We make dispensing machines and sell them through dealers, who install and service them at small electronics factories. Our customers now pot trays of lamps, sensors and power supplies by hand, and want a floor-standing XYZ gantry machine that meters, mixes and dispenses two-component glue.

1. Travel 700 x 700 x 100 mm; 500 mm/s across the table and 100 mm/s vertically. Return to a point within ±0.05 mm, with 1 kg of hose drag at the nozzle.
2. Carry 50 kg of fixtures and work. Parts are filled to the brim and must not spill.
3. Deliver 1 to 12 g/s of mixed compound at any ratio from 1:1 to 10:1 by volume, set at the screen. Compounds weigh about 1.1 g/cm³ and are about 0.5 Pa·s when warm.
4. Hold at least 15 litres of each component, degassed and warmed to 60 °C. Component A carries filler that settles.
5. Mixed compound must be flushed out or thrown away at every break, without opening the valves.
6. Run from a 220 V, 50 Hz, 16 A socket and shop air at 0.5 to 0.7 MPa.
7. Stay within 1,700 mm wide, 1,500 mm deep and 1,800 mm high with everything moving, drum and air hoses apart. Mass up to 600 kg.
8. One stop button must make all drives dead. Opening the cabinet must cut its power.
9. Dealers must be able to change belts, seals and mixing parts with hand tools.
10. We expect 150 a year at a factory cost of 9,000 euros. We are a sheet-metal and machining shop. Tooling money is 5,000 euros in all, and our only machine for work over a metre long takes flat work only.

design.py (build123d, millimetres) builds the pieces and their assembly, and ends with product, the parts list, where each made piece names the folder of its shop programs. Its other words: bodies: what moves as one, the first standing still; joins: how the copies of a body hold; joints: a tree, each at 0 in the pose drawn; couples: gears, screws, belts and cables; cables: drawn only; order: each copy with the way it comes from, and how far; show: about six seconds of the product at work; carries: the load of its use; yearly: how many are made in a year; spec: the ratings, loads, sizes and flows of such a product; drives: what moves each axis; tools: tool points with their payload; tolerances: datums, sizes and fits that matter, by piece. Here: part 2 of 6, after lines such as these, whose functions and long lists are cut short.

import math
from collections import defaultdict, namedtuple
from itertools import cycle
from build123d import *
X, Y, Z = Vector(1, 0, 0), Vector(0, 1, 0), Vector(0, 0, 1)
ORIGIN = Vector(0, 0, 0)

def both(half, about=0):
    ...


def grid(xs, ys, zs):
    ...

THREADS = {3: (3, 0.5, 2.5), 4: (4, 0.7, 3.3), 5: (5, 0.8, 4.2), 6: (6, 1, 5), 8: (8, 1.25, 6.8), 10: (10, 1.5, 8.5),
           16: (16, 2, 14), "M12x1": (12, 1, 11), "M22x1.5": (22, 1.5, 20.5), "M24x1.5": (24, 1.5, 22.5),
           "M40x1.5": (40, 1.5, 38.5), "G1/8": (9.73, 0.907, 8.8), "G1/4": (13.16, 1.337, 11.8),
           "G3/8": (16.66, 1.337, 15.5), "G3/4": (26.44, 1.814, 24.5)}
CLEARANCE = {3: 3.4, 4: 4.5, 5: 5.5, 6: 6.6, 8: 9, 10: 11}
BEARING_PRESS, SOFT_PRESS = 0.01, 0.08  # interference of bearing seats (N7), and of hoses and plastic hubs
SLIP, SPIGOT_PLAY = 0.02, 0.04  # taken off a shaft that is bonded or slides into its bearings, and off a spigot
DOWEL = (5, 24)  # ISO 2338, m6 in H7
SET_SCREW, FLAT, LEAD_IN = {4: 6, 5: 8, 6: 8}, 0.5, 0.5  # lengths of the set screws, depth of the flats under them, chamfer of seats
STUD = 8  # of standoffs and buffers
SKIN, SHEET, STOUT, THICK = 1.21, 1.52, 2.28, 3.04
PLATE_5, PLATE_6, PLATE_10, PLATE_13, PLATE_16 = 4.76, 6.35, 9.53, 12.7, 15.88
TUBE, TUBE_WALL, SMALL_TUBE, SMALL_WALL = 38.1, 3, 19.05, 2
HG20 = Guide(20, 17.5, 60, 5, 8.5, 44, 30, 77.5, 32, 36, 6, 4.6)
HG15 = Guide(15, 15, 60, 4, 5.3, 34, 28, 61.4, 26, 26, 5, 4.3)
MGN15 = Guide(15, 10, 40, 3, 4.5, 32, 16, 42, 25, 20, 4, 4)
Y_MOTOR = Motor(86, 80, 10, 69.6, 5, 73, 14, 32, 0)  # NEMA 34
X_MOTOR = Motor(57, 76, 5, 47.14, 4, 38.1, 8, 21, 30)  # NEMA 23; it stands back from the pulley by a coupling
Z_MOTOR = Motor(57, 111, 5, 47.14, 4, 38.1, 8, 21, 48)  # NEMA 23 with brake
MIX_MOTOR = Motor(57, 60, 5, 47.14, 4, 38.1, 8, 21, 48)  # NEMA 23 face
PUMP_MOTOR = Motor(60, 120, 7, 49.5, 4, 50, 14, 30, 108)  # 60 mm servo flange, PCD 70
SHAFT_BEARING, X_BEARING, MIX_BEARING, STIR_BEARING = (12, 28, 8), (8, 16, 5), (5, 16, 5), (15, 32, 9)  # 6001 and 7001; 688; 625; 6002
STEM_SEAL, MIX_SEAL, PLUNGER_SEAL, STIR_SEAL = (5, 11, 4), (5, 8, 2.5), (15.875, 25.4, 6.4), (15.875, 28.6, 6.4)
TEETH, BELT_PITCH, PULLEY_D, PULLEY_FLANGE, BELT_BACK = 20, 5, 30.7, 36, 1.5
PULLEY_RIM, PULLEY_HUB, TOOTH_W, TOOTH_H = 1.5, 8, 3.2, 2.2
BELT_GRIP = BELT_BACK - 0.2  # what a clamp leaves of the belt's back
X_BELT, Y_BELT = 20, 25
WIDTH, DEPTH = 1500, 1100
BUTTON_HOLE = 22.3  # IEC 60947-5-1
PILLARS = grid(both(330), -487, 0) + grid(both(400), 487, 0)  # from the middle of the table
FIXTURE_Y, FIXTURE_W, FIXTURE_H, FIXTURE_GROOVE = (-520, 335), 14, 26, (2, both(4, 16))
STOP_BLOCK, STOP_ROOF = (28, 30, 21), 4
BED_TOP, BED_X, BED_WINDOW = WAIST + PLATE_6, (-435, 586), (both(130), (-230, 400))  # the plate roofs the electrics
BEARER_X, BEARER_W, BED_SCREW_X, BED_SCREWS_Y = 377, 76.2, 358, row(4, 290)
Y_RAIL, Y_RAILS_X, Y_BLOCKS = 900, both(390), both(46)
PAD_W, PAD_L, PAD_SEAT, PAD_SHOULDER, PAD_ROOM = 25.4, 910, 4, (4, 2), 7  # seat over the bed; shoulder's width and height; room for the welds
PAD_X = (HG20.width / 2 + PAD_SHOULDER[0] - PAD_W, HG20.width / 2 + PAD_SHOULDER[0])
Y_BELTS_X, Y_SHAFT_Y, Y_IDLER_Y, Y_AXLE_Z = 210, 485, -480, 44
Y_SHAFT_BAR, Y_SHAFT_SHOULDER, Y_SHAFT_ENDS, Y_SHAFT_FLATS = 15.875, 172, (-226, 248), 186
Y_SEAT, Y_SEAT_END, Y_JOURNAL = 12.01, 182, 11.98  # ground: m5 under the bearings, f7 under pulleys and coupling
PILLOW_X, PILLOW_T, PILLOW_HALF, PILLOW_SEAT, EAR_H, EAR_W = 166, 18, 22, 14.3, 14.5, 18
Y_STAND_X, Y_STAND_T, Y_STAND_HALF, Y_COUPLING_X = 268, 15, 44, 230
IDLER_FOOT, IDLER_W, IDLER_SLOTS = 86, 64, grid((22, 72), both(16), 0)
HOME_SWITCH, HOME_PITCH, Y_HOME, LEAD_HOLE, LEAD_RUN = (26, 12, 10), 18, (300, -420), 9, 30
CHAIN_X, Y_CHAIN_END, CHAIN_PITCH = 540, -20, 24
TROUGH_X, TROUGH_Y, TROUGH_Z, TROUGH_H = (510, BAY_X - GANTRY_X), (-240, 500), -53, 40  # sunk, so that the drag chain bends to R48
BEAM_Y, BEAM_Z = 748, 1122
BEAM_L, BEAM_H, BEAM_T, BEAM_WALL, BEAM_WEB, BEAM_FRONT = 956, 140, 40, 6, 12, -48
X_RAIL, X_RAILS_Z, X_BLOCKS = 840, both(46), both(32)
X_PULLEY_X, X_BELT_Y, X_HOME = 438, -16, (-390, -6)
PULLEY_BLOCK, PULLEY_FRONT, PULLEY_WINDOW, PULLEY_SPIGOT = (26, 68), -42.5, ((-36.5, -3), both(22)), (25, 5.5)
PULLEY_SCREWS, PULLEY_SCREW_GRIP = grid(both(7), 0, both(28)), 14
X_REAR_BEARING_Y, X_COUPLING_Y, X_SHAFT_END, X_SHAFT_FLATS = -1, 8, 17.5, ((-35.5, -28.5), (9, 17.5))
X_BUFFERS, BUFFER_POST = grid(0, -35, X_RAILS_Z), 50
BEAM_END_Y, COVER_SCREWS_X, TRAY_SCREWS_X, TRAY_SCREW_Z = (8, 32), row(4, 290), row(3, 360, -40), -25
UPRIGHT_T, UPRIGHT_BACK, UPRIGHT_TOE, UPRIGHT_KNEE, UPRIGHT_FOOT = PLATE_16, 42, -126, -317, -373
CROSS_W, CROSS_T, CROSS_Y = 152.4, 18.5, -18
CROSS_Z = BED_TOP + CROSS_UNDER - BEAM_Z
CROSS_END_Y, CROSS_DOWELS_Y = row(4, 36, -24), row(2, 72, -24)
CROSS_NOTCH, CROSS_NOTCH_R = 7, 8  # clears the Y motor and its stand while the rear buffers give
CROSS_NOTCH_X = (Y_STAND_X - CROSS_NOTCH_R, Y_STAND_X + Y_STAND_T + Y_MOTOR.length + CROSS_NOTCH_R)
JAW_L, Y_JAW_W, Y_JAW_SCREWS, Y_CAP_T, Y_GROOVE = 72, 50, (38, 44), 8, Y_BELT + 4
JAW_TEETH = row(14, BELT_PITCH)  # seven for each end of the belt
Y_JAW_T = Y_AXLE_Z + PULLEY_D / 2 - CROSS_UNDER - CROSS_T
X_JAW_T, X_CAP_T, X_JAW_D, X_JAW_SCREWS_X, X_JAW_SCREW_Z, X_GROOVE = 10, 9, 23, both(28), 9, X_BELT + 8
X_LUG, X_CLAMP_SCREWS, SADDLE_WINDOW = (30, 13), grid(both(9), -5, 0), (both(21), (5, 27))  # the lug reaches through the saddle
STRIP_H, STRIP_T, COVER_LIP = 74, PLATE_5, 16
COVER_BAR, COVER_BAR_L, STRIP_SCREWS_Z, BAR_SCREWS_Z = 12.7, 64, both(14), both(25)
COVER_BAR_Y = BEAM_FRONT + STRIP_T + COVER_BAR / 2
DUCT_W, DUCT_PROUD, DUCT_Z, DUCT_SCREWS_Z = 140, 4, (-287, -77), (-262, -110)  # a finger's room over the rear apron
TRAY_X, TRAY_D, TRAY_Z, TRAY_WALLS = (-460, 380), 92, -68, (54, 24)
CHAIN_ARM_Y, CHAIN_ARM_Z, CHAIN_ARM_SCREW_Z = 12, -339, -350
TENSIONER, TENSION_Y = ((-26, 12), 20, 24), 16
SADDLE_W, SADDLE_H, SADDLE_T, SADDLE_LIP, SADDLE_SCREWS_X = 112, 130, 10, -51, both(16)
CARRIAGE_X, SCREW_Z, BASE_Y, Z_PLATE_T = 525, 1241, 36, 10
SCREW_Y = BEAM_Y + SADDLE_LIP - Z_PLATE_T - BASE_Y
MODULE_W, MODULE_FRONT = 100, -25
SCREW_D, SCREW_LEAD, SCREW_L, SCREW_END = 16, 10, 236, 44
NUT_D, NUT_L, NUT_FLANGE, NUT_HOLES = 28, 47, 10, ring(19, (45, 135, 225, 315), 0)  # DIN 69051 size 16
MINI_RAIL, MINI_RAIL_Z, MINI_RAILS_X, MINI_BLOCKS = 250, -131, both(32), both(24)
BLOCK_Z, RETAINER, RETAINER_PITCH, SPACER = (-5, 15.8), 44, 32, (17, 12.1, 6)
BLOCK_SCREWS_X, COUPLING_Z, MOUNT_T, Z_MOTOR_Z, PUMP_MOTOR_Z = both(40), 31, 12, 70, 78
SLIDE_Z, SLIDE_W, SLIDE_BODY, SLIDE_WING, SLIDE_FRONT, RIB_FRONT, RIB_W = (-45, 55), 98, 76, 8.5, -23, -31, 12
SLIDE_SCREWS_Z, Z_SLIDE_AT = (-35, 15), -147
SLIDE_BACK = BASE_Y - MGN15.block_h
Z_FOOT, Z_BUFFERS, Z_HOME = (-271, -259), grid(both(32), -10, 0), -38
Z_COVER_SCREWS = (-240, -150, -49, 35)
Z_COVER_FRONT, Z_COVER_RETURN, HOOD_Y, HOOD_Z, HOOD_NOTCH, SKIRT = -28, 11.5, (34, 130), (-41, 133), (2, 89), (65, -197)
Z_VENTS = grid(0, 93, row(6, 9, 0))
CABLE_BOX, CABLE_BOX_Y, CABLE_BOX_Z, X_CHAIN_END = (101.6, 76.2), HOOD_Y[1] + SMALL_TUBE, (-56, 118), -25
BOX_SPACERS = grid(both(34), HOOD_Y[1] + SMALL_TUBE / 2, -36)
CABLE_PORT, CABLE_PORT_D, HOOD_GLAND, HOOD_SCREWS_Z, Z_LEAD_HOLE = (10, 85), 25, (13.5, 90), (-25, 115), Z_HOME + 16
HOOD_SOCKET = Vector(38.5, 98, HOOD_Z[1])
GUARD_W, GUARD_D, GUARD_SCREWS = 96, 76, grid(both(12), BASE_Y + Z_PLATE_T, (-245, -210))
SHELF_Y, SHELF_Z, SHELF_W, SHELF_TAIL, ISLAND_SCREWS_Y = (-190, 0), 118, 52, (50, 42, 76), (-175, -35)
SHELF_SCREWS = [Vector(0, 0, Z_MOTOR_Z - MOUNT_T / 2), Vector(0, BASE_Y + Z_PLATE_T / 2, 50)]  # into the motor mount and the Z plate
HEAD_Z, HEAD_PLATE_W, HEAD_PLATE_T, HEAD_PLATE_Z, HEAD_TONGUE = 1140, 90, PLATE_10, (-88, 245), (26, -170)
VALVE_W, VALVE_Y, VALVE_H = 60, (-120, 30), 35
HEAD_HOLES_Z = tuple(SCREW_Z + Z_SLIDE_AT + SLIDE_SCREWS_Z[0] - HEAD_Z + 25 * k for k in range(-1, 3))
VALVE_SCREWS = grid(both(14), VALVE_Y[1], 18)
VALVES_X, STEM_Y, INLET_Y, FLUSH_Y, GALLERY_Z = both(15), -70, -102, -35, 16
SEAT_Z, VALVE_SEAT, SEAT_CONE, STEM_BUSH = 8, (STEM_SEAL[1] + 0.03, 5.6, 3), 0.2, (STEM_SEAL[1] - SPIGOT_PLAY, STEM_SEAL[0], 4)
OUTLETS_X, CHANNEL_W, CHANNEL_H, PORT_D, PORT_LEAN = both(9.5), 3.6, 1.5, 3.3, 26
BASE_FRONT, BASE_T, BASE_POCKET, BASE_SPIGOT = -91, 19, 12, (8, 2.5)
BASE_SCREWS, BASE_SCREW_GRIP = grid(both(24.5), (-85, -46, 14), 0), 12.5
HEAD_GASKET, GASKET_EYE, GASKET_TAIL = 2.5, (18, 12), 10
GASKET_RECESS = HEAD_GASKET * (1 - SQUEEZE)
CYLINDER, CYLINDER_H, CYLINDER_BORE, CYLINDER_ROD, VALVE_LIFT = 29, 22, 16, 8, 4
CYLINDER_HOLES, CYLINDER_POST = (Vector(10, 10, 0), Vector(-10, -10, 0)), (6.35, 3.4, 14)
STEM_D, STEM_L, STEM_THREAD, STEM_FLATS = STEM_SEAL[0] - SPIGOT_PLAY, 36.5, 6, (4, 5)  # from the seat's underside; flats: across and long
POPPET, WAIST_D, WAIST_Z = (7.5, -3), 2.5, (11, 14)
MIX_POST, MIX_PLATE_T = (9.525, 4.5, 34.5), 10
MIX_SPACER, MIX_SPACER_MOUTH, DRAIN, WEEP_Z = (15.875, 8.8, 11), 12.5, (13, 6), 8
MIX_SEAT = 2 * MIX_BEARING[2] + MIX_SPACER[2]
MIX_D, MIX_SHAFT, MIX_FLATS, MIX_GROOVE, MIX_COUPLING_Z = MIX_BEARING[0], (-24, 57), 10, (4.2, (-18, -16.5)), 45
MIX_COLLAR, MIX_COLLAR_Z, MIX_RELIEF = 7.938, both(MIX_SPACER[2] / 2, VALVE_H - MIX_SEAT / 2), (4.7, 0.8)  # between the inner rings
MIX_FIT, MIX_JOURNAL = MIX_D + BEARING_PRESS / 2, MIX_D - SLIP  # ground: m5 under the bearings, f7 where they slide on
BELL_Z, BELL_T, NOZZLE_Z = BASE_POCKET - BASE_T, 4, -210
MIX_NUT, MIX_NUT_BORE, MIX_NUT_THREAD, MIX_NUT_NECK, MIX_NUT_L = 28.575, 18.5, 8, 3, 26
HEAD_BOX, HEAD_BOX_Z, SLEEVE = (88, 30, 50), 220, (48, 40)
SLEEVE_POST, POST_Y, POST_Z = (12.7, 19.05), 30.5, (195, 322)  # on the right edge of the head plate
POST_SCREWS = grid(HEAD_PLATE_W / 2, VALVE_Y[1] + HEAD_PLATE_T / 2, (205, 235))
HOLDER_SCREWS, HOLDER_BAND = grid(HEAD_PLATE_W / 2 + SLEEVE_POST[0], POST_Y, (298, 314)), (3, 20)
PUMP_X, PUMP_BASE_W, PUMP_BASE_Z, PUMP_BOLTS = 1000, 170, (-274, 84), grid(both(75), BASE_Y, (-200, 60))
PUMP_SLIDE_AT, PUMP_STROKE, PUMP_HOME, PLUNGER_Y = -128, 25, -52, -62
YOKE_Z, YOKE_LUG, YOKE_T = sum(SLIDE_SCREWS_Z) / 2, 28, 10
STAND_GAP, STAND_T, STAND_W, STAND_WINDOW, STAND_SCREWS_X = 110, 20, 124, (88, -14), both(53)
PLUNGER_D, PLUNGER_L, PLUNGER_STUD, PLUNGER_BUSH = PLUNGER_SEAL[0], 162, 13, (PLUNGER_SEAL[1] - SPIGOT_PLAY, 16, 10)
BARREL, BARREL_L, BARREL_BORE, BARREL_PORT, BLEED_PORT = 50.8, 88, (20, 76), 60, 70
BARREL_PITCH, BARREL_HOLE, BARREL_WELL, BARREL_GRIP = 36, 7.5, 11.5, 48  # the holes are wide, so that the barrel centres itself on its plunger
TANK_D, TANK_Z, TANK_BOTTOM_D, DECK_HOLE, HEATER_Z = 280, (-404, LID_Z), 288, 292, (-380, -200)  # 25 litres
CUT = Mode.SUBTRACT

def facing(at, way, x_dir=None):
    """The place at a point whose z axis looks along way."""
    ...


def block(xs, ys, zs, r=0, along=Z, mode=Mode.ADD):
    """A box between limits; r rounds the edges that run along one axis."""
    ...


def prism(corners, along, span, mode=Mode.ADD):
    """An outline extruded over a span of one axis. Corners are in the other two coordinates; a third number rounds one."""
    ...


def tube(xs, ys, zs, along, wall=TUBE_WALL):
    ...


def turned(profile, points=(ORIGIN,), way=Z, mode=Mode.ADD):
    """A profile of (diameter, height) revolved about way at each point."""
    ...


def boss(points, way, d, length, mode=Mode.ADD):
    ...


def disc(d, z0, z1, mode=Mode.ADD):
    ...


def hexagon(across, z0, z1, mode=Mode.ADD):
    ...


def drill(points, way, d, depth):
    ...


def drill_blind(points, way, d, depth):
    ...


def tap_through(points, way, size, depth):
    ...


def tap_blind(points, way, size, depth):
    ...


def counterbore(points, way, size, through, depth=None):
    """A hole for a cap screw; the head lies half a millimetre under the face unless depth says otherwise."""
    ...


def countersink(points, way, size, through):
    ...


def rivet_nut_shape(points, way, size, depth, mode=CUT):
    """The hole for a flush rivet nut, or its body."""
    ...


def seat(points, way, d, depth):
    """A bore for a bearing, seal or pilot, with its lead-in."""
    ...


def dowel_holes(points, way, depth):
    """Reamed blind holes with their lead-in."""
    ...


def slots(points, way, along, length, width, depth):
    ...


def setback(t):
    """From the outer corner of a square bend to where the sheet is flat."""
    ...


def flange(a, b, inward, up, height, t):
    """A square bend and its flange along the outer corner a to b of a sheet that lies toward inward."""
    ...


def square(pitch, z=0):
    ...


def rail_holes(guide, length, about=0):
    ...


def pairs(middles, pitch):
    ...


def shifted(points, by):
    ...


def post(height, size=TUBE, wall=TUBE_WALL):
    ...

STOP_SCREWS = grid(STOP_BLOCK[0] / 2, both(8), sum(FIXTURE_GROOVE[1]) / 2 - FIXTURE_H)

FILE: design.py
def make_work_stop():
    """Its legs end a millimetre over the ledges, so it stops the trays of both lanes."""
    w, length, h = STOP_BLOCK
    with BuildPart() as p:
        block(both(w / 2), both(length / 2), (STOP_ROOF - h, STOP_ROOF))
        block((-FIXTURE_W / 2, FIXTURE_W / 2 + 0.4), both(length / 2), (STOP_ROOF - h, 0), mode=CUT)
        tap_through(STOP_SCREWS, -X, 4, w / 2)
        drill_blind(grid(-(w + FIXTURE_W) / 4, -length / 2, -2), Y, CLEARANCE[3], 10)  # for a tray's locating pin
    return p.part


# ---- Y axis

def ear_screws(half, x):
    return grid(x, both(half + EAR_W / 2 + 1.5), 0)


def idler_reach(belt):
    """From the middle of a belt to the face that carries its idler."""
    return belt / 2 + 6


def make_bed_plate():
    feet = [Vector(x, Y_IDLER_Y + at.Y) for at in IDLER_SLOTS for x in both(Y_BELTS_X - idler_reach(Y_BELT) - at.X)]
    opening = (Y_RAILS_X[1] + PAD_X[0] - PAD_ROOM, Y_RAILS_X[1] + PAD_X[1] + PAD_ROOM)
    with BuildPart() as p:
        block(BED_X, both(DEPTH / 2 - 4), (-PLATE_6, 0), 5)
        block(*BED_WINDOW, (-PLATE_6, 0), 30, mode=CUT)
        block((TROUGH_X[0], WIDTH), (TROUGH_Y[0], DEPTH), (-PLATE_6, 0), 10, mode=CUT)
        for side in (-1, 1):
            block(sorted(side * x for x in opening), both(PAD_L / 2 + PAD_ROOM), (-PLATE_6, 0), 6, mode=CUT)  # the rail pads stand through
        drill(grid(both(BED_SCREW_X), BED_SCREWS_Y, 0), -Z, 7.5, PLATE_6)
        drill(PILLARS, -Z, CLEARANCE[8], PLATE_6)
        drill(grid(Y_HOME[0] - LEAD_RUN, Y_HOME[1], 0), -Z, LEAD_HOLE, PLATE_6)
        stands = ear_screws(PILLOW_HALF, both(PILLOW_X + PILLOW_T / 2)) + ear_screws(Y_STAND_HALF, Y_STAND_X + Y_STAND_T / 2)
        tap_through(shifted(stands, Y * Y_SHAFT_Y), -Z, 6, PLATE_6)
        tap_through(feet, -Z, 6, PLATE_6)
        tap_through(grid(both(HOME_PITCH / 2, Y_HOME[0]), Y_HOME[1], 0), -Z, 3, PLATE_6)
    return p.part


def make_chain_trough():
    """The lower run of the Y drag chain lies in it."""
    (left, right), (front, back), under = TROUGH_X, TROUGH_Y, TROUGH_Z - SHEET
    with BuildPart() as p:
        block((left + setback(SHEET), right - setback(SHEET)), TROUGH_Y, (under, TROUGH_Z))
        for x, inward in ((left, X), (right, -X)):
            flange((x, front, under), (x, back, under), inward, Z, TROUGH_H, SHEET)
        drill(grid(both(CHAIN_PITCH / 2, CHAIN_X), Y_CHAIN_END, under), Z, CLEARANCE[4], SHEET)
    return p.part


def pedestal(half, t):
    """A wall across the shaft, with an ear for a screw on each side."""
    top = Y_AXLE_Z + half
    side = [(half + EAR_W, 0), (half + EAR_W, EAR_H), (half, EAR_H, 5), (half, top, 6)]
    prism(side + [(-c[0], *c[1:]) for c in reversed(side)], X, (0, t))
    drill(ear_screws(half, t / 2), Z, CLEARANCE[6], EAR_H)


def make_pillow_block():
    with BuildPart() as p:
        pedestal(PILLOW_HALF, PILLOW_T)
        seat([Z * Y_AXLE_Z], X, SHAFT_BEARING[1] - BEARING_PRESS, PILLOW_SEAT)
        drill([Z * Y_AXLE_Z], X, 23, PILLOW_T)
    return p.part


def make_y_motor_stand():
    with BuildPart() as p:
        pedestal(Y_STAND_HALF, Y_STAND_T)
        seat(grid(Y_STAND_T, 0, Y_AXLE_Z), -X, Y_MOTOR.pilot + 0.1, Y_STAND_T)  # NEMA 34 pilot
        tap_through(grid(0, both(Y_MOTOR.pitch / 2), both(Y_MOTOR.pitch / 2, Y_AXLE_Z)), X, Y_MOTOR.screw, Y_STAND_T)
    return p.part


def make_cross_shaft():
    def end(reach):
        return [(Y_SHAFT_BAR, Y_SHAFT_SHOULDER), (Y_SEAT, Y_SHAFT_SHOULDER), (Y_SEAT, Y_SEAT_END), (Y_JOURNAL, Y_SEAT_END + 1),
                (Y_JOURNAL, reach - LEAD_IN), (Y_JOURNAL - 2 * LEAD_IN, reach), (0, reach)]

    d, (left, right) = SHAFT_BEARING[0], Y_SHAFT_ENDS
    with BuildPart() as p:
        turned([(across, -z) for across, z in reversed(end(-left))] + end(right))
        for span in ((left, -Y_SHAFT_FLATS), (Y_SHAFT_FLATS, right)):
            block((d / 2 - FLAT, d), both(d), span, mode=CUT)
    return p.part


def make_idler_bracket():
    with BuildPart() as p:
        block((setback(PLATE_5), IDLER_FOOT), both(IDLER_W / 2), (0, PLATE_5))
        flange((0, -IDLER_W / 2, 0), (0, IDLER_W / 2, 0), X, Z, Y_AXLE_Z + 16, PLATE_5)
        slots(IDLER_SLOTS, Z, Y, 16, CLEARANCE[6], PLATE_5)  # to tension the belt
        tap_through([Z * Y_AXLE_Z], X, 8, PLATE_5)
    return p.part


Y_BLOCK_SCREWS = grid(pairs(Y_RAILS_X, HG20.across), pairs(Y_BLOCKS, HG20.along), 0)
Y_JAW_POINTS = grid(both(Y_JAW_SCREWS[0] / 2), both(Y_JAW_SCREWS[1] / 2), 0)
DOWEL_DEPTH = DOWEL[1] - UPRIGHT_T + 1


def make_cross_plate():
    """Ties the uprights together under the table. Its underside and ends are milled in one set-up."""
    with BuildPart() as p:
        block(both(BEAM_L / 2), both(CROSS_W / 2), (0, CROSS_T))
        block(CROSS_NOTCH_X, (CROSS_W / 2 - CROSS_NOTCH, CROSS_W), (0, CROSS_T), CROSS_NOTCH_R, mode=CUT)
        drill(Y_BLOCK_SCREWS, Z, CLEARANCE[5], CROSS_T)
        for side in (-1, 1):
            tap_through(shifted(Y_JAW_POINTS, X * side * Y_BELTS_X), Z, 5, CROSS_T)
            tap_blind(grid(side * BEAM_L / 2, tuple(y - CROSS_Y for y in CROSS_END_Y), CROSS_T / 2), X * -side, 6, 14)
            dowel_holes(grid(side * BEAM_L / 2, tuple(y - CROSS_Y for y in CROSS_DOWELS_Y), CROSS_T / 2), X * -side, DOWEL_DEPTH)
    return p.part


def make_y_belt_jaw():
    with BuildPart() as p:
        block(both(Y_JAW_W / 2), both(JAW_L / 2), (0, Y_JAW_T))
        slots(grid(0, JAW_TEETH, Y_JAW_T), -Z, X, Y_GROOVE, TOOTH_W, TOOTH_H)  # take the belt's teeth
        drill(Y_JAW_POINTS, Z, CLEARANCE[5], Y_JAW_T)
    return p.part


def make_y_belt_cap():
    with BuildPart() as p:
        block(both(Y_JAW_W / 2), both(JAW_L / 2), (0, Y_CAP_T))
        block(both(Y_BELT / 2 + 0.5), both(JAW_L / 2), (0, BELT_GRIP), mode=CUT)
        drill(Y_JAW_POINTS, Z, CLEARANCE[5], Y_CAP_T)
    return p.part


# ---- Bridge and X axis

UPRIGHT_SCREWS = grid(0, BEAM_END_Y, X_RAILS_Z)
FOOT_SCREWS = grid(0, CROSS_END_Y, CROSS_Z + CROSS_T / 2)
BEAM_DOWELS, FOOT_DOWELS = grid(0, BEAM_T / 2, X_RAILS_Z), grid(0, CROSS_DOWELS_Y, CROSS_Z + CROSS_T / 2)
CHAIN_ARM_SCREWS = grid(0, both(10, CHAIN_ARM_Y), CHAIN_ARM_SCREW_Z)


def upright(side):
    """side is -1 on the left and 1 on the right; the inner face lies at x = 0."""
    top, outer, inward = BEAM_H / 2 + SHEET, X * side * UPRIGHT_T, X * -side
    with BuildPart() as p:
        prism([(UPRIGHT_TOE, UPRIGHT_FOOT, 4), (UPRIGHT_BACK, UPRIGHT_FOOT, 4), (UPRIGHT_BACK, top, 3), (BEAM_FRONT, top, 3),
               (BEAM_FRONT, -top, 20), (UPRIGHT_TOE, UPRIGHT_KNEE, 20)], X, sorted((0, outer.X)))
        counterbore(shifted(UPRIGHT_SCREWS + FOOT_SCREWS, outer), inward, 6, UPRIGHT_T)
        seat(shifted(BEAM_DOWELS + FOOT_DOWELS, outer), inward, DOWEL[0], UPRIGHT_T)
        counterbore(grid(outer.X, COVER_BAR_Y, BAR_SCREWS_Z), inward, 4, UPRIGHT_T)
        tap_blind(grid(outer.X / 2, UPRIGHT_BACK, DUCT_SCREWS_Z), -Y, 4, 9)
        tap_blind(X_BUFFERS, -inward, 5, STUD + 1.5)
        if side < 0:
            block((outer.X, 0), both(STRIP_T - 1, BEAM_FRONT), both(STRIP_H / 2 + 3), 2, X, CUT)  # lets the strip out
            drill(grid(outer.X, TENSION_Y, 0), inward, CLEARANCE[5], UPRIGHT_T)  # belt tension screw
        else:
            tap_through(shifted(CHAIN_ARM_SCREWS, outer), inward, 4, UPRIGHT_T)
    return p.part


def make_left_upright():
    return upright(-1)


def make_right_upright():
    return upright(1)


def beam_profile():
    """The extrusion as sawn: three cells, with a web behind each rail."""
    length, inside, web = both(BEAM_L / 2), (BEAM_WALL, BEAM_T - BEAM_WALL), X_RAILS_Z[1]
    outer_cell = (web + BEAM_WEB / 2, BEAM_H / 2 - BEAM_WALL)
    with BuildPart() as p:
        block(length, (0, BEAM_T), both(BEAM_H / 2), 1, X)
        for cell in (both(web - BEAM_WEB / 2), outer_cell, (-outer_cell[1], -outer_cell[0])):
            block(length, inside, cell, 2, X, CUT)
    return p.part


def make_beam():
    with BuildPart() as p:
        add(beam_profile())
        tap_blind(grid(rail_holes(HG15, X_RAIL), 0, X_RAILS_Z), Y, HG15.screw, 12)
        for side in (-1, 1):
            tap_blind(shifted(UPRIGHT_SCREWS, X * side * BEAM_L / 2), X * -side, 6, 14)
            dowel_holes(shifted(BEAM_DOWELS, X * side * BEAM_L / 2), X * -side, DOWEL_DEPTH)
            tap_through(grid(COVER_SCREWS_X, BEAM_T / 2, side * BEAM_H / 2), Z * -side, 4, BEAM_WALL)
        tap_through(grid(TRAY_SCREWS_X, BEAM_T, TRAY_SCREW_Z), -Y, 4, BEAM_WALL)
        drill(grid(X_PULLEY_X, BEAM_T, 0), -Y, X_MOTOR.pilot + 0.2, BEAM_WALL)  # NEMA 23 pilot
        tap_through(grid(both(X_MOTOR.pitch / 2, X_PULLEY_X), BEAM_T, both(X_MOTOR.pitch / 2)), -Y, X_MOTOR.screw, BEAM_WALL)
        seat([X * X_PULLEY_X], Y, PULLEY_SPIGOT[0], BEAM_WALL)
        tap_through(shifted(PULLEY_SCREWS, X * X_PULLEY_X), Y, 4, BEAM_WALL)
        slots([X * -X_PULLEY_X], Y, X, 20, 8.4, BEAM_WALL)
        tap_through(grid(both(HOME_PITCH / 2, X_HOME[0]), 0, X_HOME[1]), Y, 3, BEAM_WALL)
        drill(grid(X_HOME[0] + LEAD_RUN, 0, X_HOME[1]), Y, LEAD_HOLE, BEAM_T)
    return p.part


def make_x_pulley_block():
    """It carries the pull of the belt, with a bearing on each side of the pulley."""
    (w, h), (spigot, high), bore = PULLEY_BLOCK, PULLEY_SPIGOT, X_BEARING[1] - BEARING_PRESS
    with BuildPart() as p:
        block(both(w / 2), (PULLEY_FRONT, 0), both(h / 2), 2, Y)
        boss([ORIGIN], Y, spigot - SPIGOT_PLAY, high)
        block(both(w / 2), *PULLEY_WINDOW, 5, X, CUT)
        drill([Y * PULLEY_FRONT], Y, 13, high - PULLEY_FRONT)
        seat([Y * PULLEY_FRONT], Y, bore, X_BEARING[2])
        seat([Y * high], -Y, bore, high - X_REAR_BEARING_Y)
        counterbore(shifted(PULLEY_SCREWS, Y * PULLEY_FRONT), Y, 4, -PULLEY_FRONT, -PULLEY_FRONT - PULLEY_SCREW_GRIP)
    return p.part


def make_x_shaft():
    """Its z is the bridge's y."""
    d = X_BEARING[0]
    with BuildPart() as p:
        disc(d - SLIP, PULLEY_FRONT, X_SHAFT_END)
        chamfer(p.edges().filter_by(GeomType.CIRCLE), 0.3)
        for span in X_SHAFT_FLATS:
            block((d / 2 - FLAT, d), both(d), span, mode=CUT)
    return p.part


def make_tensioner():
    with BuildPart() as p:
        block(TENSIONER[0], (BEAM_WALL, BEAM_WALL + TENSIONER[1]), both(TENSIONER[2] / 2))
        tap_through([Y * BEAM_WALL], Y, 8, TENSIONER[1])
        tap_blind(grid(TENSIONER[0][0], TENSION_Y, 0), X, 5, 15)
    return p.part


def make_beam_cover():
    half, top = BEAM_L / 2 - 0.5, BEAM_H / 2 + SHEET
    with BuildPart() as p:
        block(both(half), (BEAM_FRONT + setback(SHEET), BEAM_T), (BEAM_H / 2, top))
        flange((-half, BEAM_FRONT, top), (half, BEAM_FRONT, top), Y, -Z, COVER_LIP, SHEET)
        drill(grid(COVER_SCREWS_X, BEAM_T / 2, top), -Z, CLEARANCE[4], SHEET)
    return p.part


STRIP_SCREWS = grid(both((BEAM_L - COVER_BAR) / 2), 0, STRIP_SCREWS_Z)


def make_beam_strip():
    """It runs through the saddle, and is drawn out to the left when the belt is changed."""
    with BuildPart() as p:
        block(both(BEAM_L / 2 - 0.5), (0, STRIP_T), both(STRIP_H / 2))
        drill(STRIP_SCREWS, Y, CLEARANCE[4], STRIP_T)
    return p.part


def make_cover_bar():
    with BuildPart() as p:
        block(both(COVER_BAR / 2), both(COVER_BAR / 2), both(COVER_BAR_L / 2))
        tap_through(grid(0, -COVER_BAR / 2, STRIP_SCREWS_Z), Y, 4, COVER_BAR)
        tap_through(grid(-COVER_BAR / 2, 0, BAR_SCREWS_Z), X, 4, COVER_BAR)
    return p.part


def make_cable_duct():
    """Stands behind an upright; the rear holes let the key through."""
    with BuildPart() as p:
        block((-STOUT, 0), (setback(STOUT), DUCT_W - setback(STOUT)), DUCT_Z)
        for y, inward in ((0, Y), (DUCT_W, -Y)):
            flange((0, y, DUCT_Z[0]), (0, y, DUCT_Z[1]), inward, -X, UPRIGHT_T + DUCT_PROUD, STOUT)
        drill(grid(-UPRIGHT_T / 2 - DUCT_PROUD, 0, DUCT_SCREWS_Z), Y, CLEARANCE[4], STOUT)
        drill(grid(-UPRIGHT_T / 2 - DUCT_PROUD, DUCT_W, DUCT_SCREWS_Z), -Y, CLEARANCE[4], STOUT)
    return p.part


CHAIN_ARM_X = CHAIN_X - BEAM_L / 2 - UPRIGHT_T
X_CHAIN_Y = SCREW_Y + CABLE_BOX_Y - STOUT + CHAIN_ARM_X - BEAM_Y


def make_cable_tray():
    with BuildPart() as p:
        block(TRAY_X, (BEAM_T + setback(SHEET), BEAM_T + TRAY_D - setback(SHEET)), (TRAY_Z, TRAY_Z + SHEET))
        flange((TRAY_X[0], BEAM_T, TRAY_Z), (TRAY_X[1], BEAM_T, TRAY_Z), Y, Z, TRAY_WALLS[0], SHEET)
        flange((TRAY_X[0], BEAM_T + TRAY_D, TRAY_Z), (TRAY_X[1], BEAM_T + TRAY_D, TRAY_Z), -Y, Z, TRAY_WALLS[1], SHEET)
        drill(grid(TRAY_SCREWS_X, BEAM_T, TRAY_SCREW_Z), Y, CLEARANCE[4], SHEET)
        drill(grid(0, both(CHAIN_PITCH / 2, X_CHAIN_Y), TRAY_Z), Z, CLEARANCE[4], SHEET)
    return p.part


def make_chain_arm():
    """Carries the moving end of a drag chain, on the right upright and under the cable box."""
    ends = both(20, CHAIN_ARM_Y)
    with BuildPart() as p:
        block((setback(STOUT), CHAIN_ARM_X + 24), ends, (CHAIN_ARM_Z - STOUT, CHAIN_ARM_Z))
        flange((0, ends[0], CHAIN_ARM_Z), (0, ends[1], CHAIN_ARM_Z), X, -Z, 22, STOUT)
        drill(CHAIN_ARM_SCREWS, X, CLEARANCE[4], STOUT)
        drill(grid(both(CHAIN_PITCH / 2, CHAIN_ARM_X), CHAIN_ARM_Y, CHAIN_ARM_Z), -Z, CLEARANCE[4], STOUT)
    return p.part


SADDLE_FACE = -HG15.block_h - SADDLE_T
X_BLOCK_SCREWS = grid(pairs(X_BLOCKS, HG15.along), SADDLE_FACE, pairs(X_RAILS_Z, HG15.across))
X_JAW_POINTS = grid(X_JAW_SCREWS_X, SADDLE_FACE, X_JAW_SCREW_Z)


def make_saddle():
    with BuildPart() as p:
        block(both(SADDLE_W / 2), (SADDLE_FACE, -HG15.block_h), both(SADDLE_H / 2))
        for z in X_RAILS_Z:
            block(both(SADDLE_W / 2), (SADDLE_LIP, SADDLE_FACE), both(RIB_W / 2, z))  # lips through the slots of the covers
        block(SADDLE_WINDOW[0], (SADDLE_FACE, -HG15.block_h), SADDLE_WINDOW[1], 3.5, Y, CUT)
        drill(shifted(X_CLAMP_SCREWS, (0, -HG15.block_h, SADDLE_H / 2)), -Z, CLEARANCE[4], SADDLE_H / 2 - SADDLE_WINDOW[1][1])  # for the key
        counterbore(X_BLOCK_SCREWS + X_JAW_POINTS, Y, 4, SADDLE_T)
        tap_blind(grid(SADDLE_SCREWS_X, SADDLE_LIP, X_RAILS_Z), Y, 5, 14)
    return p.part


def x_jaw(zs):
    """A bar along the belt, with a lug for the two screws that draw cap and jaw together."""
    side = [(X_LUG[0] / 2, -X_LUG[1]), (X_LUG[0] / 2, 0, 2.5), (JAW_L / 2, 0), (JAW_L / 2, X_JAW_D)]
    prism(side + [(-c[0], *c[1:]) for c in reversed(side)], Z, zs)


def make_x_belt_jaw():
    top = PULLEY_D / 2
    with BuildPart() as p:
        x_jaw((top - X_JAW_T, top))
        slots(grid(JAW_TEETH, X_BELT_Y + HG15.block_h, top), -Z, Y, X_GROOVE, TOOTH_W, TOOTH_H)  # take the belt's teeth
        tap_blind(grid(X_JAW_SCREWS_X, 0, X_JAW_SCREW_Z), Y, 4, 12)
        tap_through(shifted(X_CLAMP_SCREWS, Z * top), -Z, 4, X_JAW_T)
    return p.part


def make_x_belt_cap():
    under = PULLEY_D / 2
    with BuildPart() as p:
        x_jaw((under, under + X_CAP_T))
        block(both(JAW_L / 2), (1, X_JAW_D), (under, under + BELT_GRIP), mode=CUT)
        counterbore(shifted(X_CLAMP_SCREWS, Z * (under + X_CAP_T)), -Z, 4, X_CAP_T)
    return p.part


# ---- Z axis

MINI_RAIL_POINTS = grid(MINI_RAILS_X, BASE_Y, rail_holes(MGN15, MINI_RAIL, MINI_RAIL_Z))
Z_PLATE_SCREWS = grid(SADDLE_SCREWS_X, BASE_Y, tuple(BEAM_Z + z - SCREW_Z for z in X_RAILS_Z))
Z_WALL_SCREWS = grid(BLOCK_SCREWS_X, BASE_Y + Z_PLATE_T, (sum(Z_FOOT) / 2, sum(BLOCK_Z) / 2, Z_MOTOR_Z - MOUNT_T / 2))
SLIDE_SCREWS = grid(pairs(MINI_RAILS_X, MGN15.across), SLIDE_BACK - SLIDE_WING, pairs(MINI_BLOCKS, MGN15.along))
RIB_SCREWS = grid(both((SLIDE_BODY - RIB_W) / 2), RIB_FRONT, SLIDE_SCREWS_Z)


def make_z_plate():
    with BuildPart() as p:
        block(both(MODULE_W / 2), (BASE_Y, BASE_Y + Z_PLATE_T), (Z_FOOT[0], Z_MOTOR_Z))
        tap_through(MINI_RAIL_POINTS + grid(both(HOME_PITCH / 2), BASE_Y, Z_HOME), Y, 3, Z_PLATE_T)
        drill(grid(0, BASE_Y, Z_LEAD_HOLE), Y, LEAD_HOLE, Z_PLATE_T)
        counterbore(Z_PLATE_SCREWS, Y, 5, Z_PLATE_T)
        counterbore(Z_WALL_SCREWS, -Y, 5, Z_PLATE_T)
        tap_through(GUARD_SCREWS, -Y, 4, Z_PLATE_T)
        for side in (-1, 1):
            tap_blind(grid(side * MODULE_W / 2, BASE_Y + Z_PLATE_T / 2, Z_COVER_SCREWS), X * -side, 4, 8)
        tap_blind([SHELF_SCREWS[1] - X * MODULE_W / 2], X, 5, 11.5)
    return p.part


def module_wall(zs, nose=None):
    """A wall across the screw, held from behind by two screws; nose is the half width and front of a motor seat."""
    half = MODULE_W / 2
    side = [(half, BASE_Y), (half, MODULE_FRONT, 3)] if not nose else [(half, BASE_Y), (half, -12, 3), (*nose, 3)]
    prism(side + [(-c[0], *c[1:]) for c in reversed(side)], Z, zs)
    tap_blind(grid(BLOCK_SCREWS_X, BASE_Y, sum(zs) / 2), -Y, 5, 14)

def make_z_foot():
    with BuildPart() as p:
        module_wall(Z_FOOT)
        tap_through(shifted(Z_BUFFERS, Z * Z_FOOT[0]), Z, 5, Z_FOOT[1] - Z_FOOT[0])
        tap_blind(grid(both(8), MODULE_FRONT, sum(Z_FOOT) / 2), Y, 3, 6)
    return p.part


def make_bearing_block():
    low, high = BLOCK_Z
    with BuildPart() as p:
        module_wall(BLOCK_Z)
        seat([Z * high], -Z, SHAFT_BEARING[1], high)
        drill([Z * low], Z, 23, high - low)
        tap_blind(square(RETAINER_PITCH, high), -Z, 4, 9)
        tap_blind(shifted(Z_BUFFERS, Z * low), Z, 5, 10)
        tap_blind(grid(both(8), MODULE_FRONT, sum(BLOCK_Z) / 2), Y, 3, 6)
    return p.part


def make_bearing_retainer():
    with BuildPart() as p:
        block(both(RETAINER / 2), both(RETAINER / 2), (0, THICK), 4)
        disc(23, 0, THICK, CUT)
        drill(square(RETAINER_PITCH), Z, CLEARANCE[4], THICK)
    return p.part


def sleeve(d, bore, length):
    with BuildPart() as p:
        turned([(bore, 0), (d, 0), (d, length), (bore, length)])
    return p.part


def make_bearing_spacer():
    return sleeve(*SPACER)


def motor_mount(motor, face, nose):
    module_wall((face - MOUNT_T, face), nose)
    seat([Z * face], -Z, motor.pilot + 0.1, MOUNT_T)
    tap_through(square(motor.pitch, face), -Z, motor.screw, MOUNT_T)


def make_z_motor_mount():
    with BuildPart() as p:
        motor_mount(Z_MOTOR, Z_MOTOR_Z, (31, -29))
        tap_blind([SHELF_SCREWS[0] - X * MODULE_W / 2], X, 5, 11.5)
    return p.part


def make_slide():
    """Joins the ball nut to four guide blocks, on the Z axis and in each pump."""
    wing = SLIDE_BACK - SLIDE_WING
    with BuildPart() as p:
        block(both(SLIDE_W / 2), (wing, SLIDE_BACK), SLIDE_Z)
        block(both(SLIDE_BODY / 2), (RIB_FRONT, wing), SLIDE_Z)
        block(both(SLIDE_BODY / 2 - RIB_W), (RIB_FRONT, SLIDE_FRONT), SLIDE_Z, mode=CUT)
        seat([Z * SLIDE_Z[1]], -Z, NUT_D + 0.1, NUT_L + 1)
        drill([Z * SLIDE_Z[0]], Z, SCREW_D + 2, SLIDE_Z[1] - SLIDE_Z[0])
        tap_blind(shifted(NUT_HOLES, Z * SLIDE_Z[1]), -Z, 5, 12)
        drill(SLIDE_SCREWS, Y, CLEARANCE[3], SLIDE_WING)
        drill(SLIDE_SCREWS, -Y, 6.3, wing - RIB_FRONT)
        tap_blind(RIB_SCREWS, Y, 5, 14)
    return p.part


HOOD_POST_Y = HOOD_Y[1] - SHEET - SMALL_TUBE / 2
Z_COVER_POINTS, HOOD_SCREWS = grid(0, BASE_Y + Z_PLATE_T / 2, Z_COVER_SCREWS), grid(0, HOOD_POST_Y, HOOD_SCREWS_Z)


def z_cover(side):
    """The inner face lies at x = 0."""
    front, back, outer = Z_COVER_FRONT + setback(SHEET), BASE_Y + Z_PLATE_T - 0.5, side * SHEET
    with BuildPart() as p:
        prism([(front, Z_FOOT[0]), (SKIRT[0], Z_FOOT[0]), SKIRT, (back, SKIRT[1]), (back, HOOD_Z[0]), (HOOD_Y[1], HOOD_Z[0]),
               (HOOD_Y[1], HOOD_Z[1]), (HOOD_NOTCH[0], HOOD_Z[1]), HOOD_NOTCH, (front, HOOD_NOTCH[1])], X, sorted((0, outer)))
        flange((outer, Z_COVER_FRONT, Z_FOOT[0]), (outer, Z_COVER_FRONT, HOOD_NOTCH[1]), Y, X * -side, Z_COVER_RETURN, SHEET)
        drill(Z_COVER_POINTS + HOOD_SCREWS, X * side, CLEARANCE[4], SHEET)
        slots(Z_VENTS, X * side, Y, 24, 3.5, SHEET)
        if side < 0:
            drill(SHELF_SCREWS, -X, CLEARANCE[6], SHEET)
    return p.part


def make_left_z_cover():
    return z_cover(-1)


def make_right_z_cover():
    return z_cover(1)


def make_z_hood():
    half, back, top = MODULE_W / 2, HOOD_Y[1], HOOD_Z[1]
    with BuildPart() as p:
        block(both(half), (back - SHEET, back), (HOOD_Z[0], top - setback(SHEET)))
        flange((-half, back, top), (half, back, top), -Z, -Y, back - HOOD_Y[0], SHEET)
        drill(grid(CABLE_PORT[0], back, CABLE_PORT[1]), -Y, CABLE_PORT_D, SHEET)
        drill([Vector(*HOOD_GLAND, top)], -Z, BUTTON_HOLE, SHEET)
        drill([HOOD_SOCKET], -Z, 12.5, SHEET)
    return p.part


HOOD_POST_POINTS = grid(SMALL_TUBE / 2, 0, HOOD_SCREWS_Z)


def make_hood_post():
    with BuildPart() as p:
        tube(both(SMALL_TUBE / 2), both(SMALL_TUBE / 2), (HOOD_Z[0], HOOD_Z[1] - 5), Z, SMALL_WALL)
        rivet_nut_shape(HOOD_POST_POINTS, -X, 4, SMALL_WALL)
    return p.part


def make_box_spacer():
    return post(CABLE_BOX_Z[1] - BOX_SPACERS[0].Z, SMALL_TUBE, SMALL_WALL)


X_CHAIN_Z = CABLE_BOX_Z[0] - setback(STOUT)
X_CHAIN_ARM = facing((X_CHAIN_END - CHAIN_ARM_Y, -STOUT, X_CHAIN_Z + CHAIN_ARM_Z), -Z, Y)  # upside down on the box's front wall
CABLE_BOX_POINTS = [(X_CHAIN_ARM * Pos(at + X * STOUT)).position for at in CHAIN_ARM_SCREWS]
BOX_SCREW = grid(CABLE_BOX[0] / 2, 64, 86)


def make_cable_box():
    with BuildPart() as p:
        tube(both(CABLE_BOX[0] / 2), (0, CABLE_BOX[1]), CABLE_BOX_Z, Z, SMALL_WALL)
        drill(grid(CABLE_PORT[0], 0, CABLE_PORT[1]), Y, CABLE_PORT_D, SMALL_WALL)
        rivet_nut_shape(CABLE_BOX_POINTS, Y, 4, SMALL_WALL)
        drill(BOX_SCREW, -X, CLEARANCE[4], SMALL_WALL)
    return p.part


def make_cable_anchor():
    """The cables that leave the drag chain are tied to it inside the box."""
    with BuildPart() as p:
        block(both(8), both(8), (0, 14), 2)
        tap_through([ORIGIN], Z, 4, 8)
        block(both(2.5), both(8), (10, 12), mode=CUT)
    return p.part


def make_cable_box_cap():
    with BuildPart() as p:
        block(both(CABLE_BOX[0] / 2), (0, CABLE_BOX[1]), (0, SHEET), SMALL_WALL)
    return p.part


ISLAND_SCREWS = grid(-SHELF_W / 2, ISLAND_SCREWS_Y, SHELF_Z)


def make_valve_shelf():
    (front, back), under, (tail, low, high) = SHELF_Y, SHELF_Z - setback(PLATE_5), SHELF_TAIL
    with BuildPart() as p:
        prism([(front, under), (front, under - 12), (front + 40, low, 5), (tail, low, 4), (tail, high, 4), (back, high, 8), (back, under)], X, (-PLATE_5, 0))
        flange((0, front, SHELF_Z), (0, back, SHELF_Z), -Z, -X, SHELF_W, PLATE_5)
        drill(SHELF_SCREWS, -X, CLEARANCE[5], PLATE_5)
        tap_through(ISLAND_SCREWS, -Z, 4, PLATE_5)
    return p.part


Z_STRIP_SCREWS = grid(both(8), MODULE_FRONT - SHEET, (sum(Z_FOOT) / 2, sum(BLOCK_Z) / 2))


def make_z_strip():
    with BuildPart() as p:
        block(both(SLIDE_BODY / 2 - RIB_W - 2), (MODULE_FRONT - SHEET, MODULE_FRONT), (Z_FOOT[0], Z_MOTOR_Z - MOUNT_T - 1), 2, Y)
        drill(Z_STRIP_SCREWS, Y, 3.8, SHEET)
    return p.part


def make_z_guard():
    """Shields the underside of the beam behind the nozzle."""
    back, zs = BASE_Y + Z_PLATE_T, (Z_FOOT[0], SKIRT[1])
    with BuildPart() as p:
        block(both(GUARD_W / 2 - setback(THICK)), (back, back + THICK), zs)
        for side in (-1, 1):
            flange((side * GUARD_W / 2, back, zs[0]), (side * GUARD_W / 2, back, zs[1]), X * -side, Y, GUARD_D, THICK)
        drill(GUARD_SCREWS, Y, CLEARANCE[4], THICK)
    return p.part


# ---- Head

HEAD_BOX_SCREWS = grid(both(30), VALVE_Y[1], HEAD_BOX_Z)
STEMS = grid(VALVES_X, STEM_Y, 0)
CYLINDER_SCREWS = [stem + hole for stem in STEMS for hole in CYLINDER_HOLES]


def make_head_plate():
    half, face, (low, high) = HEAD_PLATE_W / 2, VALVE_Y[1], HEAD_PLATE_Z
    side = [(*HEAD_TONGUE, 6), (half, low, 10), (half, high, 3)]
    with BuildPart() as p:
        prism(side + [(-c[0], *c[1:]) for c in reversed(side)], Y, (face, face + HEAD_PLATE_T))
        counterbore(grid(both(RIB_SCREWS[-1].X), face, HEAD_HOLES_Z), Y, 5, HEAD_PLATE_T)  # two heights: the head can be set higher for tall work
        counterbore(shifted(VALVE_SCREWS, Y * HEAD_PLATE_T), -Y, 5, HEAD_PLATE_T)
        tap_through(HEAD_BOX_SCREWS, Y, 4, HEAD_PLATE_T)
        tap_blind(POST_SCREWS, -X, 5, 14)
    return p.part


def make_sleeve_post():
    t, w = SLEEVE_POST
    with BuildPart() as p:
        block((HEAD_PLATE_W / 2, HEAD_PLATE_W / 2 + t), both(w / 2, POST_Y), POST_Z)
        drill(POST_SCREWS, X, CLEARANCE[5], t)
        tap_through(HOLDER_SCREWS, -X, 5, t)
    return p.part


def make_valve_block():
    """A and B each run from an inlet along a gallery and down through a seat; channels in the base take them on to the mixer.
    Solvent enters the right channel and purging air the left, behind the seats."""
    top, front = Z * VALVE_H, VALVE_Y[0]
    flush_x = OUTLETS_X[1] + (VALVES_X[1] - OUTLETS_X[1]) * FLUSH_Y / STEM_Y
    with BuildPart() as p:
        block(both(VALVE_W / 2), VALVE_Y, (0, VALVE_H), 2)
        tap_blind(grid(VALVES_X, INLET_Y, VALVE_H), -Z, "G1/4", 9)
        drill(grid(VALVES_X, INLET_Y, VALVE_H), -Z, 5.2, VALVE_H - GALLERY_Z)
        tap_blind(grid(VALVES_X, front, GALLERY_Z), Y, "G1/8", 8)
        drill(grid(VALVES_X, front, GALLERY_Z), Y, 6.3, STEM_Y - front)
        seat(shifted(STEMS, top), -Z, STEM_SEAL[1], STEM_BUSH[2] + STEM_SEAL[2])
        drill(STEMS, Z, 7.8, VALVE_H)
        seat(STEMS, Z, STEM_SEAL[1], SEAT_Z + VALVE_SEAT[2])
        for side in (-1, 1):
            port = grid(side * VALVE_W / 2, FLUSH_Y, GALLERY_Z)
            tap_blind(port, X * -side, "G1/8", 8)
            drill_blind(port, X * -side, 6.3, VALVE_W / 2 - flush_x + 2)
        drill(grid(both(flush_x), FLUSH_Y, 0), Z, PORT_D, GALLERY_Z)
        seat([top], -Z, MIX_BEARING[1] - BEARING_PRESS, MIX_SEAT)
        disc(*DRAIN, VALVE_H, CUT)
        drill(grid(-VALVE_W / 2, 0, WEEP_Z), X, PORT_D, VALVE_W)  # what passes the mixer's seal runs out here, under the bearings
        seat([ORIGIN], Z, BASE_SPIGOT[0], DRAIN[1])
        tap_blind(square(MIX_MOTOR.pitch, VALVE_H), -Z, 4, 11)
        tap_blind(shifted(CYLINDER_SCREWS, top), -Z, 3, 9)
        tap_blind(BASE_SCREWS, Z, 4, 9)
        tap_blind(VALVE_SCREWS, -Y, 5, 14)
    return p.part


CHANNELS = [facing(stem, Z, (X * x - stem).normalized()) for stem, x in zip(STEMS, OUTLETS_X)]  # x runs from the seat to the outlet
CHANNEL_L = math.hypot(VALVES_X[1] - OUTLETS_X[1], STEM_Y)
MIXER_PORTS = [(Vector(x, 0, -GASKET_RECESS), -Z.rotate(Axis.Y, math.copysign(PORT_LEAN, x))) for x in OUTLETS_X]


def keyhole(places, eye, tail, zs, mode=Mode.ADD):
    """A round under the seat, with a tail along the channel."""
    with BuildSketch(*[Plane(place).offset(zs[0]) for place in places]) as outline:
        Circle(eye / 2)
        with Locations((CHANNEL_L / 2, 0)):
            SlotCenterToCenter(CHANNEL_L, tail)
    extrude(outline.sketch, zs[1] - zs[0], dir=Z, mode=mode)


def milled_mixer_base():
    """It bears on the valve block metal to metal, with each gasket in a recess. The shaft's seal lies flush with the roof of the mixing bell."""
    bottom = -BASE_T
    with BuildPart() as p:
        block(both(VALVE_W / 2), (BASE_FRONT, VALVE_Y[1] - 1), (bottom, 0), 2)
        disc(BASE_SPIGOT[0] - SPIGOT_PLAY, 0, BASE_SPIGOT[1])
        keyhole(CHANNELS, GASKET_EYE[0] + 0.2, GASKET_TAIL + 0.2, (-GASKET_RECESS, 0), CUT)
        keyhole(CHANNELS, GASKET_EYE[1] - 3, CHANNEL_W, (-GASKET_RECESS - CHANNEL_H, 0), CUT)
        drill([Z * bottom], Z, THREADS["M24x1.5"][2], BASE_POCKET)
        tap_through([Z * bottom], Z, "M24x1.5", BASE_POCKET - 3)
        seat([Z * BELL_Z], Z, *MIX_SEAL[1:])
        disc(MIX_D + 0.3, bottom, BASE_SPIGOT[1], CUT)
        counterbore(shifted(BASE_SCREWS, Z * bottom), Z, 4, BASE_T, BASE_T - BASE_SCREW_GRIP)
    return p.part


def make_mixer_base():
    with BuildPart() as p:
        add(milled_mixer_base())
        for at, way in MIXER_PORTS:
            drill([at], way, PORT_D, -BELL_Z)  # round the seal into the bell
    return p.part


def make_head_gasket():
    """One for each component, so that the two never share a land."""
    with BuildPart() as p:
        keyhole([Location()], GASKET_EYE[0], GASKET_TAIL, (0, HEAD_GASKET))
        keyhole([Location()], GASKET_EYE[1], CHANNEL_W, (0, HEAD_GASKET), CUT)
    return p.part


def make_gland_plate():
    """Holds the stem bushes and the mixer's bearings down against the resin."""
    with BuildPart() as p:
        block(both(VALVE_W / 2 + 0.5), (STEM_Y - CYLINDER / 2 - 1, VALVE_Y[1] - 1), (0, SHEET), 2)
        disc(MIX_BEARING[1] - 3, 0, SHEET, CUT)
        drill(square(MIX_MOTOR.pitch), Z, CLEARANCE[4], SHEET)
        drill(STEMS, Z, CLEARANCE[6], SHEET)
        drill(CYLINDER_SCREWS, Z, CLEARANCE[3], SHEET)
    return p.part


def stud_profile(size, z0, length, neck):
    """A thread that rises from a shoulder at z0, with its relief and chamfer."""
    d, pitch, _ = THREADS[size]
    root = round(d - 1.4 * pitch, 1)
    return [(root, z0), (root, z0 + neck), (d, z0 + neck), (d, z0 + length - (d - root) / 2), (root, z0 + length), (0, z0 + length)]


STEM_NECK, PLUNGER_NECK, POST_NECK, FUNNEL_NECK = 1.5, 3, 2, 3


def on_the_cone(d):
    """The point of the poppet's 90 degree cone that has this diameter."""
    return d, SEAT_CONE - (d - VALVE_SEAT[1]) / 2


STEM_PROFILE = [POPPET, on_the_cone(POPPET[0]), on_the_cone(WAIST_D), (WAIST_D, WAIST_Z[0]), (STEM_D, WAIST_Z[1]), (STEM_D, STEM_L)]


def make_valve_stem():
    """A poppet under its seat. It shuts upward, against the flow, and so sucks the last drop back into the needle."""
    across, length = STEM_FLATS
    with BuildPart() as p:
        turned([(0, POPPET[1]), *STEM_PROFILE, *stud_profile(4, STEM_L, STEM_THREAD, STEM_NECK)])
        for side in (-1, 1):
            block(sorted((side * across / 2, side * STEM_D)), both(STEM_D), (STEM_L - length, STEM_L), mode=CUT)
    return p.part


def make_valve_seat():
    """Hardened, and pressed into the block from below."""
    d, bore, length = VALVE_SEAT
    with BuildPart() as p:
        turned([(bore + 2 * SEAT_CONE, 0), (d, 0), (d, length - 0.2), (d - 0.4, length), (bore, length), (bore, SEAT_CONE)])
    return p.part


def make_stem_bush():
    """It guides the stem and backs the heel of the seal."""
    return sleeve(*STEM_BUSH)


def make_mixer_spacer():
    """It bears on the outer rings only, and the shaft's collar keeps it in line on the way into the block."""
    (d, bore, length), mouth = MIX_SPACER, MIX_SPACER_MOUTH
    cone = (mouth - bore) / 2
    with BuildPart() as p:
        turned([(mouth, 0), (d, 0), (d, length), (mouth, length), (bore, length - cone), (bore, cone)])
    return p.part


def make_cylinder_post():
    return sleeve(*CYLINDER_POST)


def make_mixer_post():
    return sleeve(*MIX_POST)


def make_mixer_motor_plate():
    with BuildPart() as p:
        block(both(MIX_MOTOR.frame / 2 + 3), both(MIX_MOTOR.frame / 2 + 0.5), (0, MIX_PLATE_T), 3)
        seat([Z * MIX_PLATE_T], -Z, MIX_MOTOR.pilot + 0.1, MIX_PLATE_T)  # NEMA 23 pilot
        drill(square(MIX_MOTOR.pitch), Z, CLEARANCE[4], MIX_PLATE_T)
    return p.part


def make_mixer_shaft():
    """A bearing is pressed on from each end, up to the collar."""
    def half(shoulder, tip):
        neck, relief = MIX_RELIEF
        seat_end, length, edge = MIX_BEARING[2], abs(tip - shoulder), 0.3
        outline = [(MIX_COLLAR, -edge), (MIX_COLLAR - 2 * edge, 0), (neck, 0), (neck, relief), (MIX_FIT, relief), (MIX_FIT, seat_end),
                   (MIX_JOURNAL, seat_end + 1), (MIX_JOURNAL, length - edge), (MIX_JOURNAL - 2 * edge, length), (0, length)]
        return [(d, shoulder + out * math.copysign(1, tip - shoulder)) for d, out in outline]

    (low, high), (root, groove) = MIX_SHAFT, MIX_GROOVE
    with BuildPart() as p:
        turned(half(MIX_COLLAR_Z[0], low)[::-1] + half(MIX_COLLAR_Z[1], high))
        turned([(root, groove[0]), (MIX_D, groove[0]), (MIX_D, groove[1]), (root, groove[1])], mode=CUT)  # the element's catch drops in here
        for span in ((low, low + MIX_FLATS), (high - MIX_FLATS, high)):
            block((MIX_D / 2 - FLAT, MIX_D), both(MIX_D), span, mode=CUT)
    return p.part


def make_mixer_nut():
    """Its thread points to +z and presses the bell of the mixing tube into the mixer base."""
    shank = MIX_NUT_THREAD + MIX_NUT_NECK
    with BuildPart() as p:
        hexagon(MIX_NUT, shank - MIX_NUT_L, 0)
        turned([(0, 0), *stud_profile("M24x1.5", 0, shank, MIX_NUT_NECK)])
        disc(MIX_NUT_BORE, shank - MIX_NUT_L, shank, CUT)
    return p.part


# ---- Metering pump

STANDS_Z = both(STAND_GAP + STAND_T / 2, PUMP_SLIDE_AT + YOKE_Z)
PUMP_WALL_SCREWS = grid(BLOCK_SCREWS_X, BASE_Y + PLATE_10, (sum(BLOCK_Z) / 2, PUMP_MOTOR_Z - MOUNT_T / 2))
PUMP_STAND_SCREWS = grid(STAND_SCREWS_X, BASE_Y + PLATE_10, STANDS_Z)


def make_pump_base():
    with BuildPart() as p:
        block(both(PUMP_BASE_W / 2), (BASE_Y, BASE_Y + PLATE_10), PUMP_BASE_Z, 6, Y)
        tap_through(MINI_RAIL_POINTS + grid(both(HOME_PITCH / 2), BASE_Y, PUMP_HOME), Y, 3, PLATE_10)
        drill(PUMP_BOLTS, Y, CLEARANCE[6], PLATE_10)
        countersink(PUMP_WALL_SCREWS, -Y, 5, PLATE_10)
        countersink(PUMP_STAND_SCREWS, -Y, 8, PLATE_10)
    return p.part


def make_pump_motor_mount():
    with BuildPart() as p:
        motor_mount(PUMP_MOTOR, PUMP_MOTOR_Z, (33, -32))
    return p.part


def make_barrel_stand():
    half, window, top = STAND_W / 2, STAND_WINDOW[0] / 2, PLUNGER_Y - BARREL / 2 - 2
    side = [(window, STAND_WINDOW[1], 10), (window, BASE_Y), (half, BASE_Y), (half, -30, 10), (BARREL / 2 + 4, top, 6)]
    with BuildPart() as p:
        prism(side + [(-c[0], *c[1:]) for c in reversed(side)], Z, both(STAND_T / 2))
        drill(grid(0, PLUNGER_Y, -STAND_T / 2), Z, BARREL_BORE[0], STAND_T)
        tap_through(shifted(square(BARREL_PITCH, -STAND_T / 2), Y * PLUNGER_Y), Z, 6, STAND_T)
        tap_blind(grid(STAND_SCREWS_X, BASE_Y, 0), -Y, 8, 18)
    return p.part


BLEED_AT = Vector(0, -BARREL / 2, BLEED_PORT)


def make_pump_barrel():
    """It lies with -y on top, where the air is let out."""
    with BuildPart() as p:
        block(both(BARREL / 2), both(BARREL / 2), (0, BARREL_L))
        drill_blind([ORIGIN], Z, *BARREL_BORE)
        seat([ORIGIN], Z, PLUNGER_SEAL[1], PLUNGER_BUSH[2] + PLUNGER_SEAL[2])
        drill(square(BARREL_PITCH), Z, BARREL_HOLE, BARREL_L)
        drill(square(BARREL_PITCH, BARREL_GRIP), Z, BARREL_WELL, BARREL_L)
        drill([BLEED_AT], Y, THREADS["G1/8"][2], BARREL / 2)
        tap_through([BLEED_AT], Y, "G1/8", 10)
        drill(grid(-BARREL / 2, 0, BARREL_PORT), X, 9, BARREL)
        for side in (-1, 1):
            drill(grid(side * BARREL / 2, 0, BARREL_PORT), X * -side, THREADS["G3/8"][2], BARREL / 2)
            tap_through(grid(side * BARREL / 2, 0, BARREL_PORT), X * -side, "G3/8", 12)
    return p.part


def make_plunger_yoke():
    face = RIB_FRONT - YOKE_T
    with BuildPart() as p:
        block(both(SLIDE_BODY / 2), (face, RIB_FRONT), (SLIDE_SCREWS_Z[0] - 8, SLIDE_SCREWS_Z[1] + 8), 3, Y)
        block(both(18), (PLUNGER_Y - 12, face), both(YOKE_LUG / 2, YOKE_Z), 3, Y)
        counterbore(shifted(RIB_SCREWS, Y * -YOKE_T), Y, 5, YOKE_T)
        tap_through(grid(0, PLUNGER_Y, YOKE_Z - YOKE_LUG / 2), Z, 10, YOKE_LUG)
    return p.part


PLUNGER_FLATS = (14, (-16, -4))  # across, and where


def make_plunger():
    with BuildPart() as p:
        turned([(0, -PLUNGER_L), (PLUNGER_D - 2, -PLUNGER_L), (PLUNGER_D, 3 - PLUNGER_L), (PLUNGER_D, 0), *stud_profile(10, 0, PLUNGER_STUD, PLUNGER_NECK)])
        for side in (-1, 1):
            block(sorted((side * PLUNGER_FLATS[0] / 2, side * PLUNGER_D)), both(PLUNGER_D), PLUNGER_FLATS[1], mode=CUT)
    return p.part


def make_plunger_bush():
    """It guides the plunger and backs the heel of the seal."""
    return sleeve(*PLUNGER_BUSH)


# ---- Tanks

def make_tank_shell():
    return sleeve(TANK_D, TANK_D - 2 * STOUT, TANK_Z[1] - TANK_Z[0])
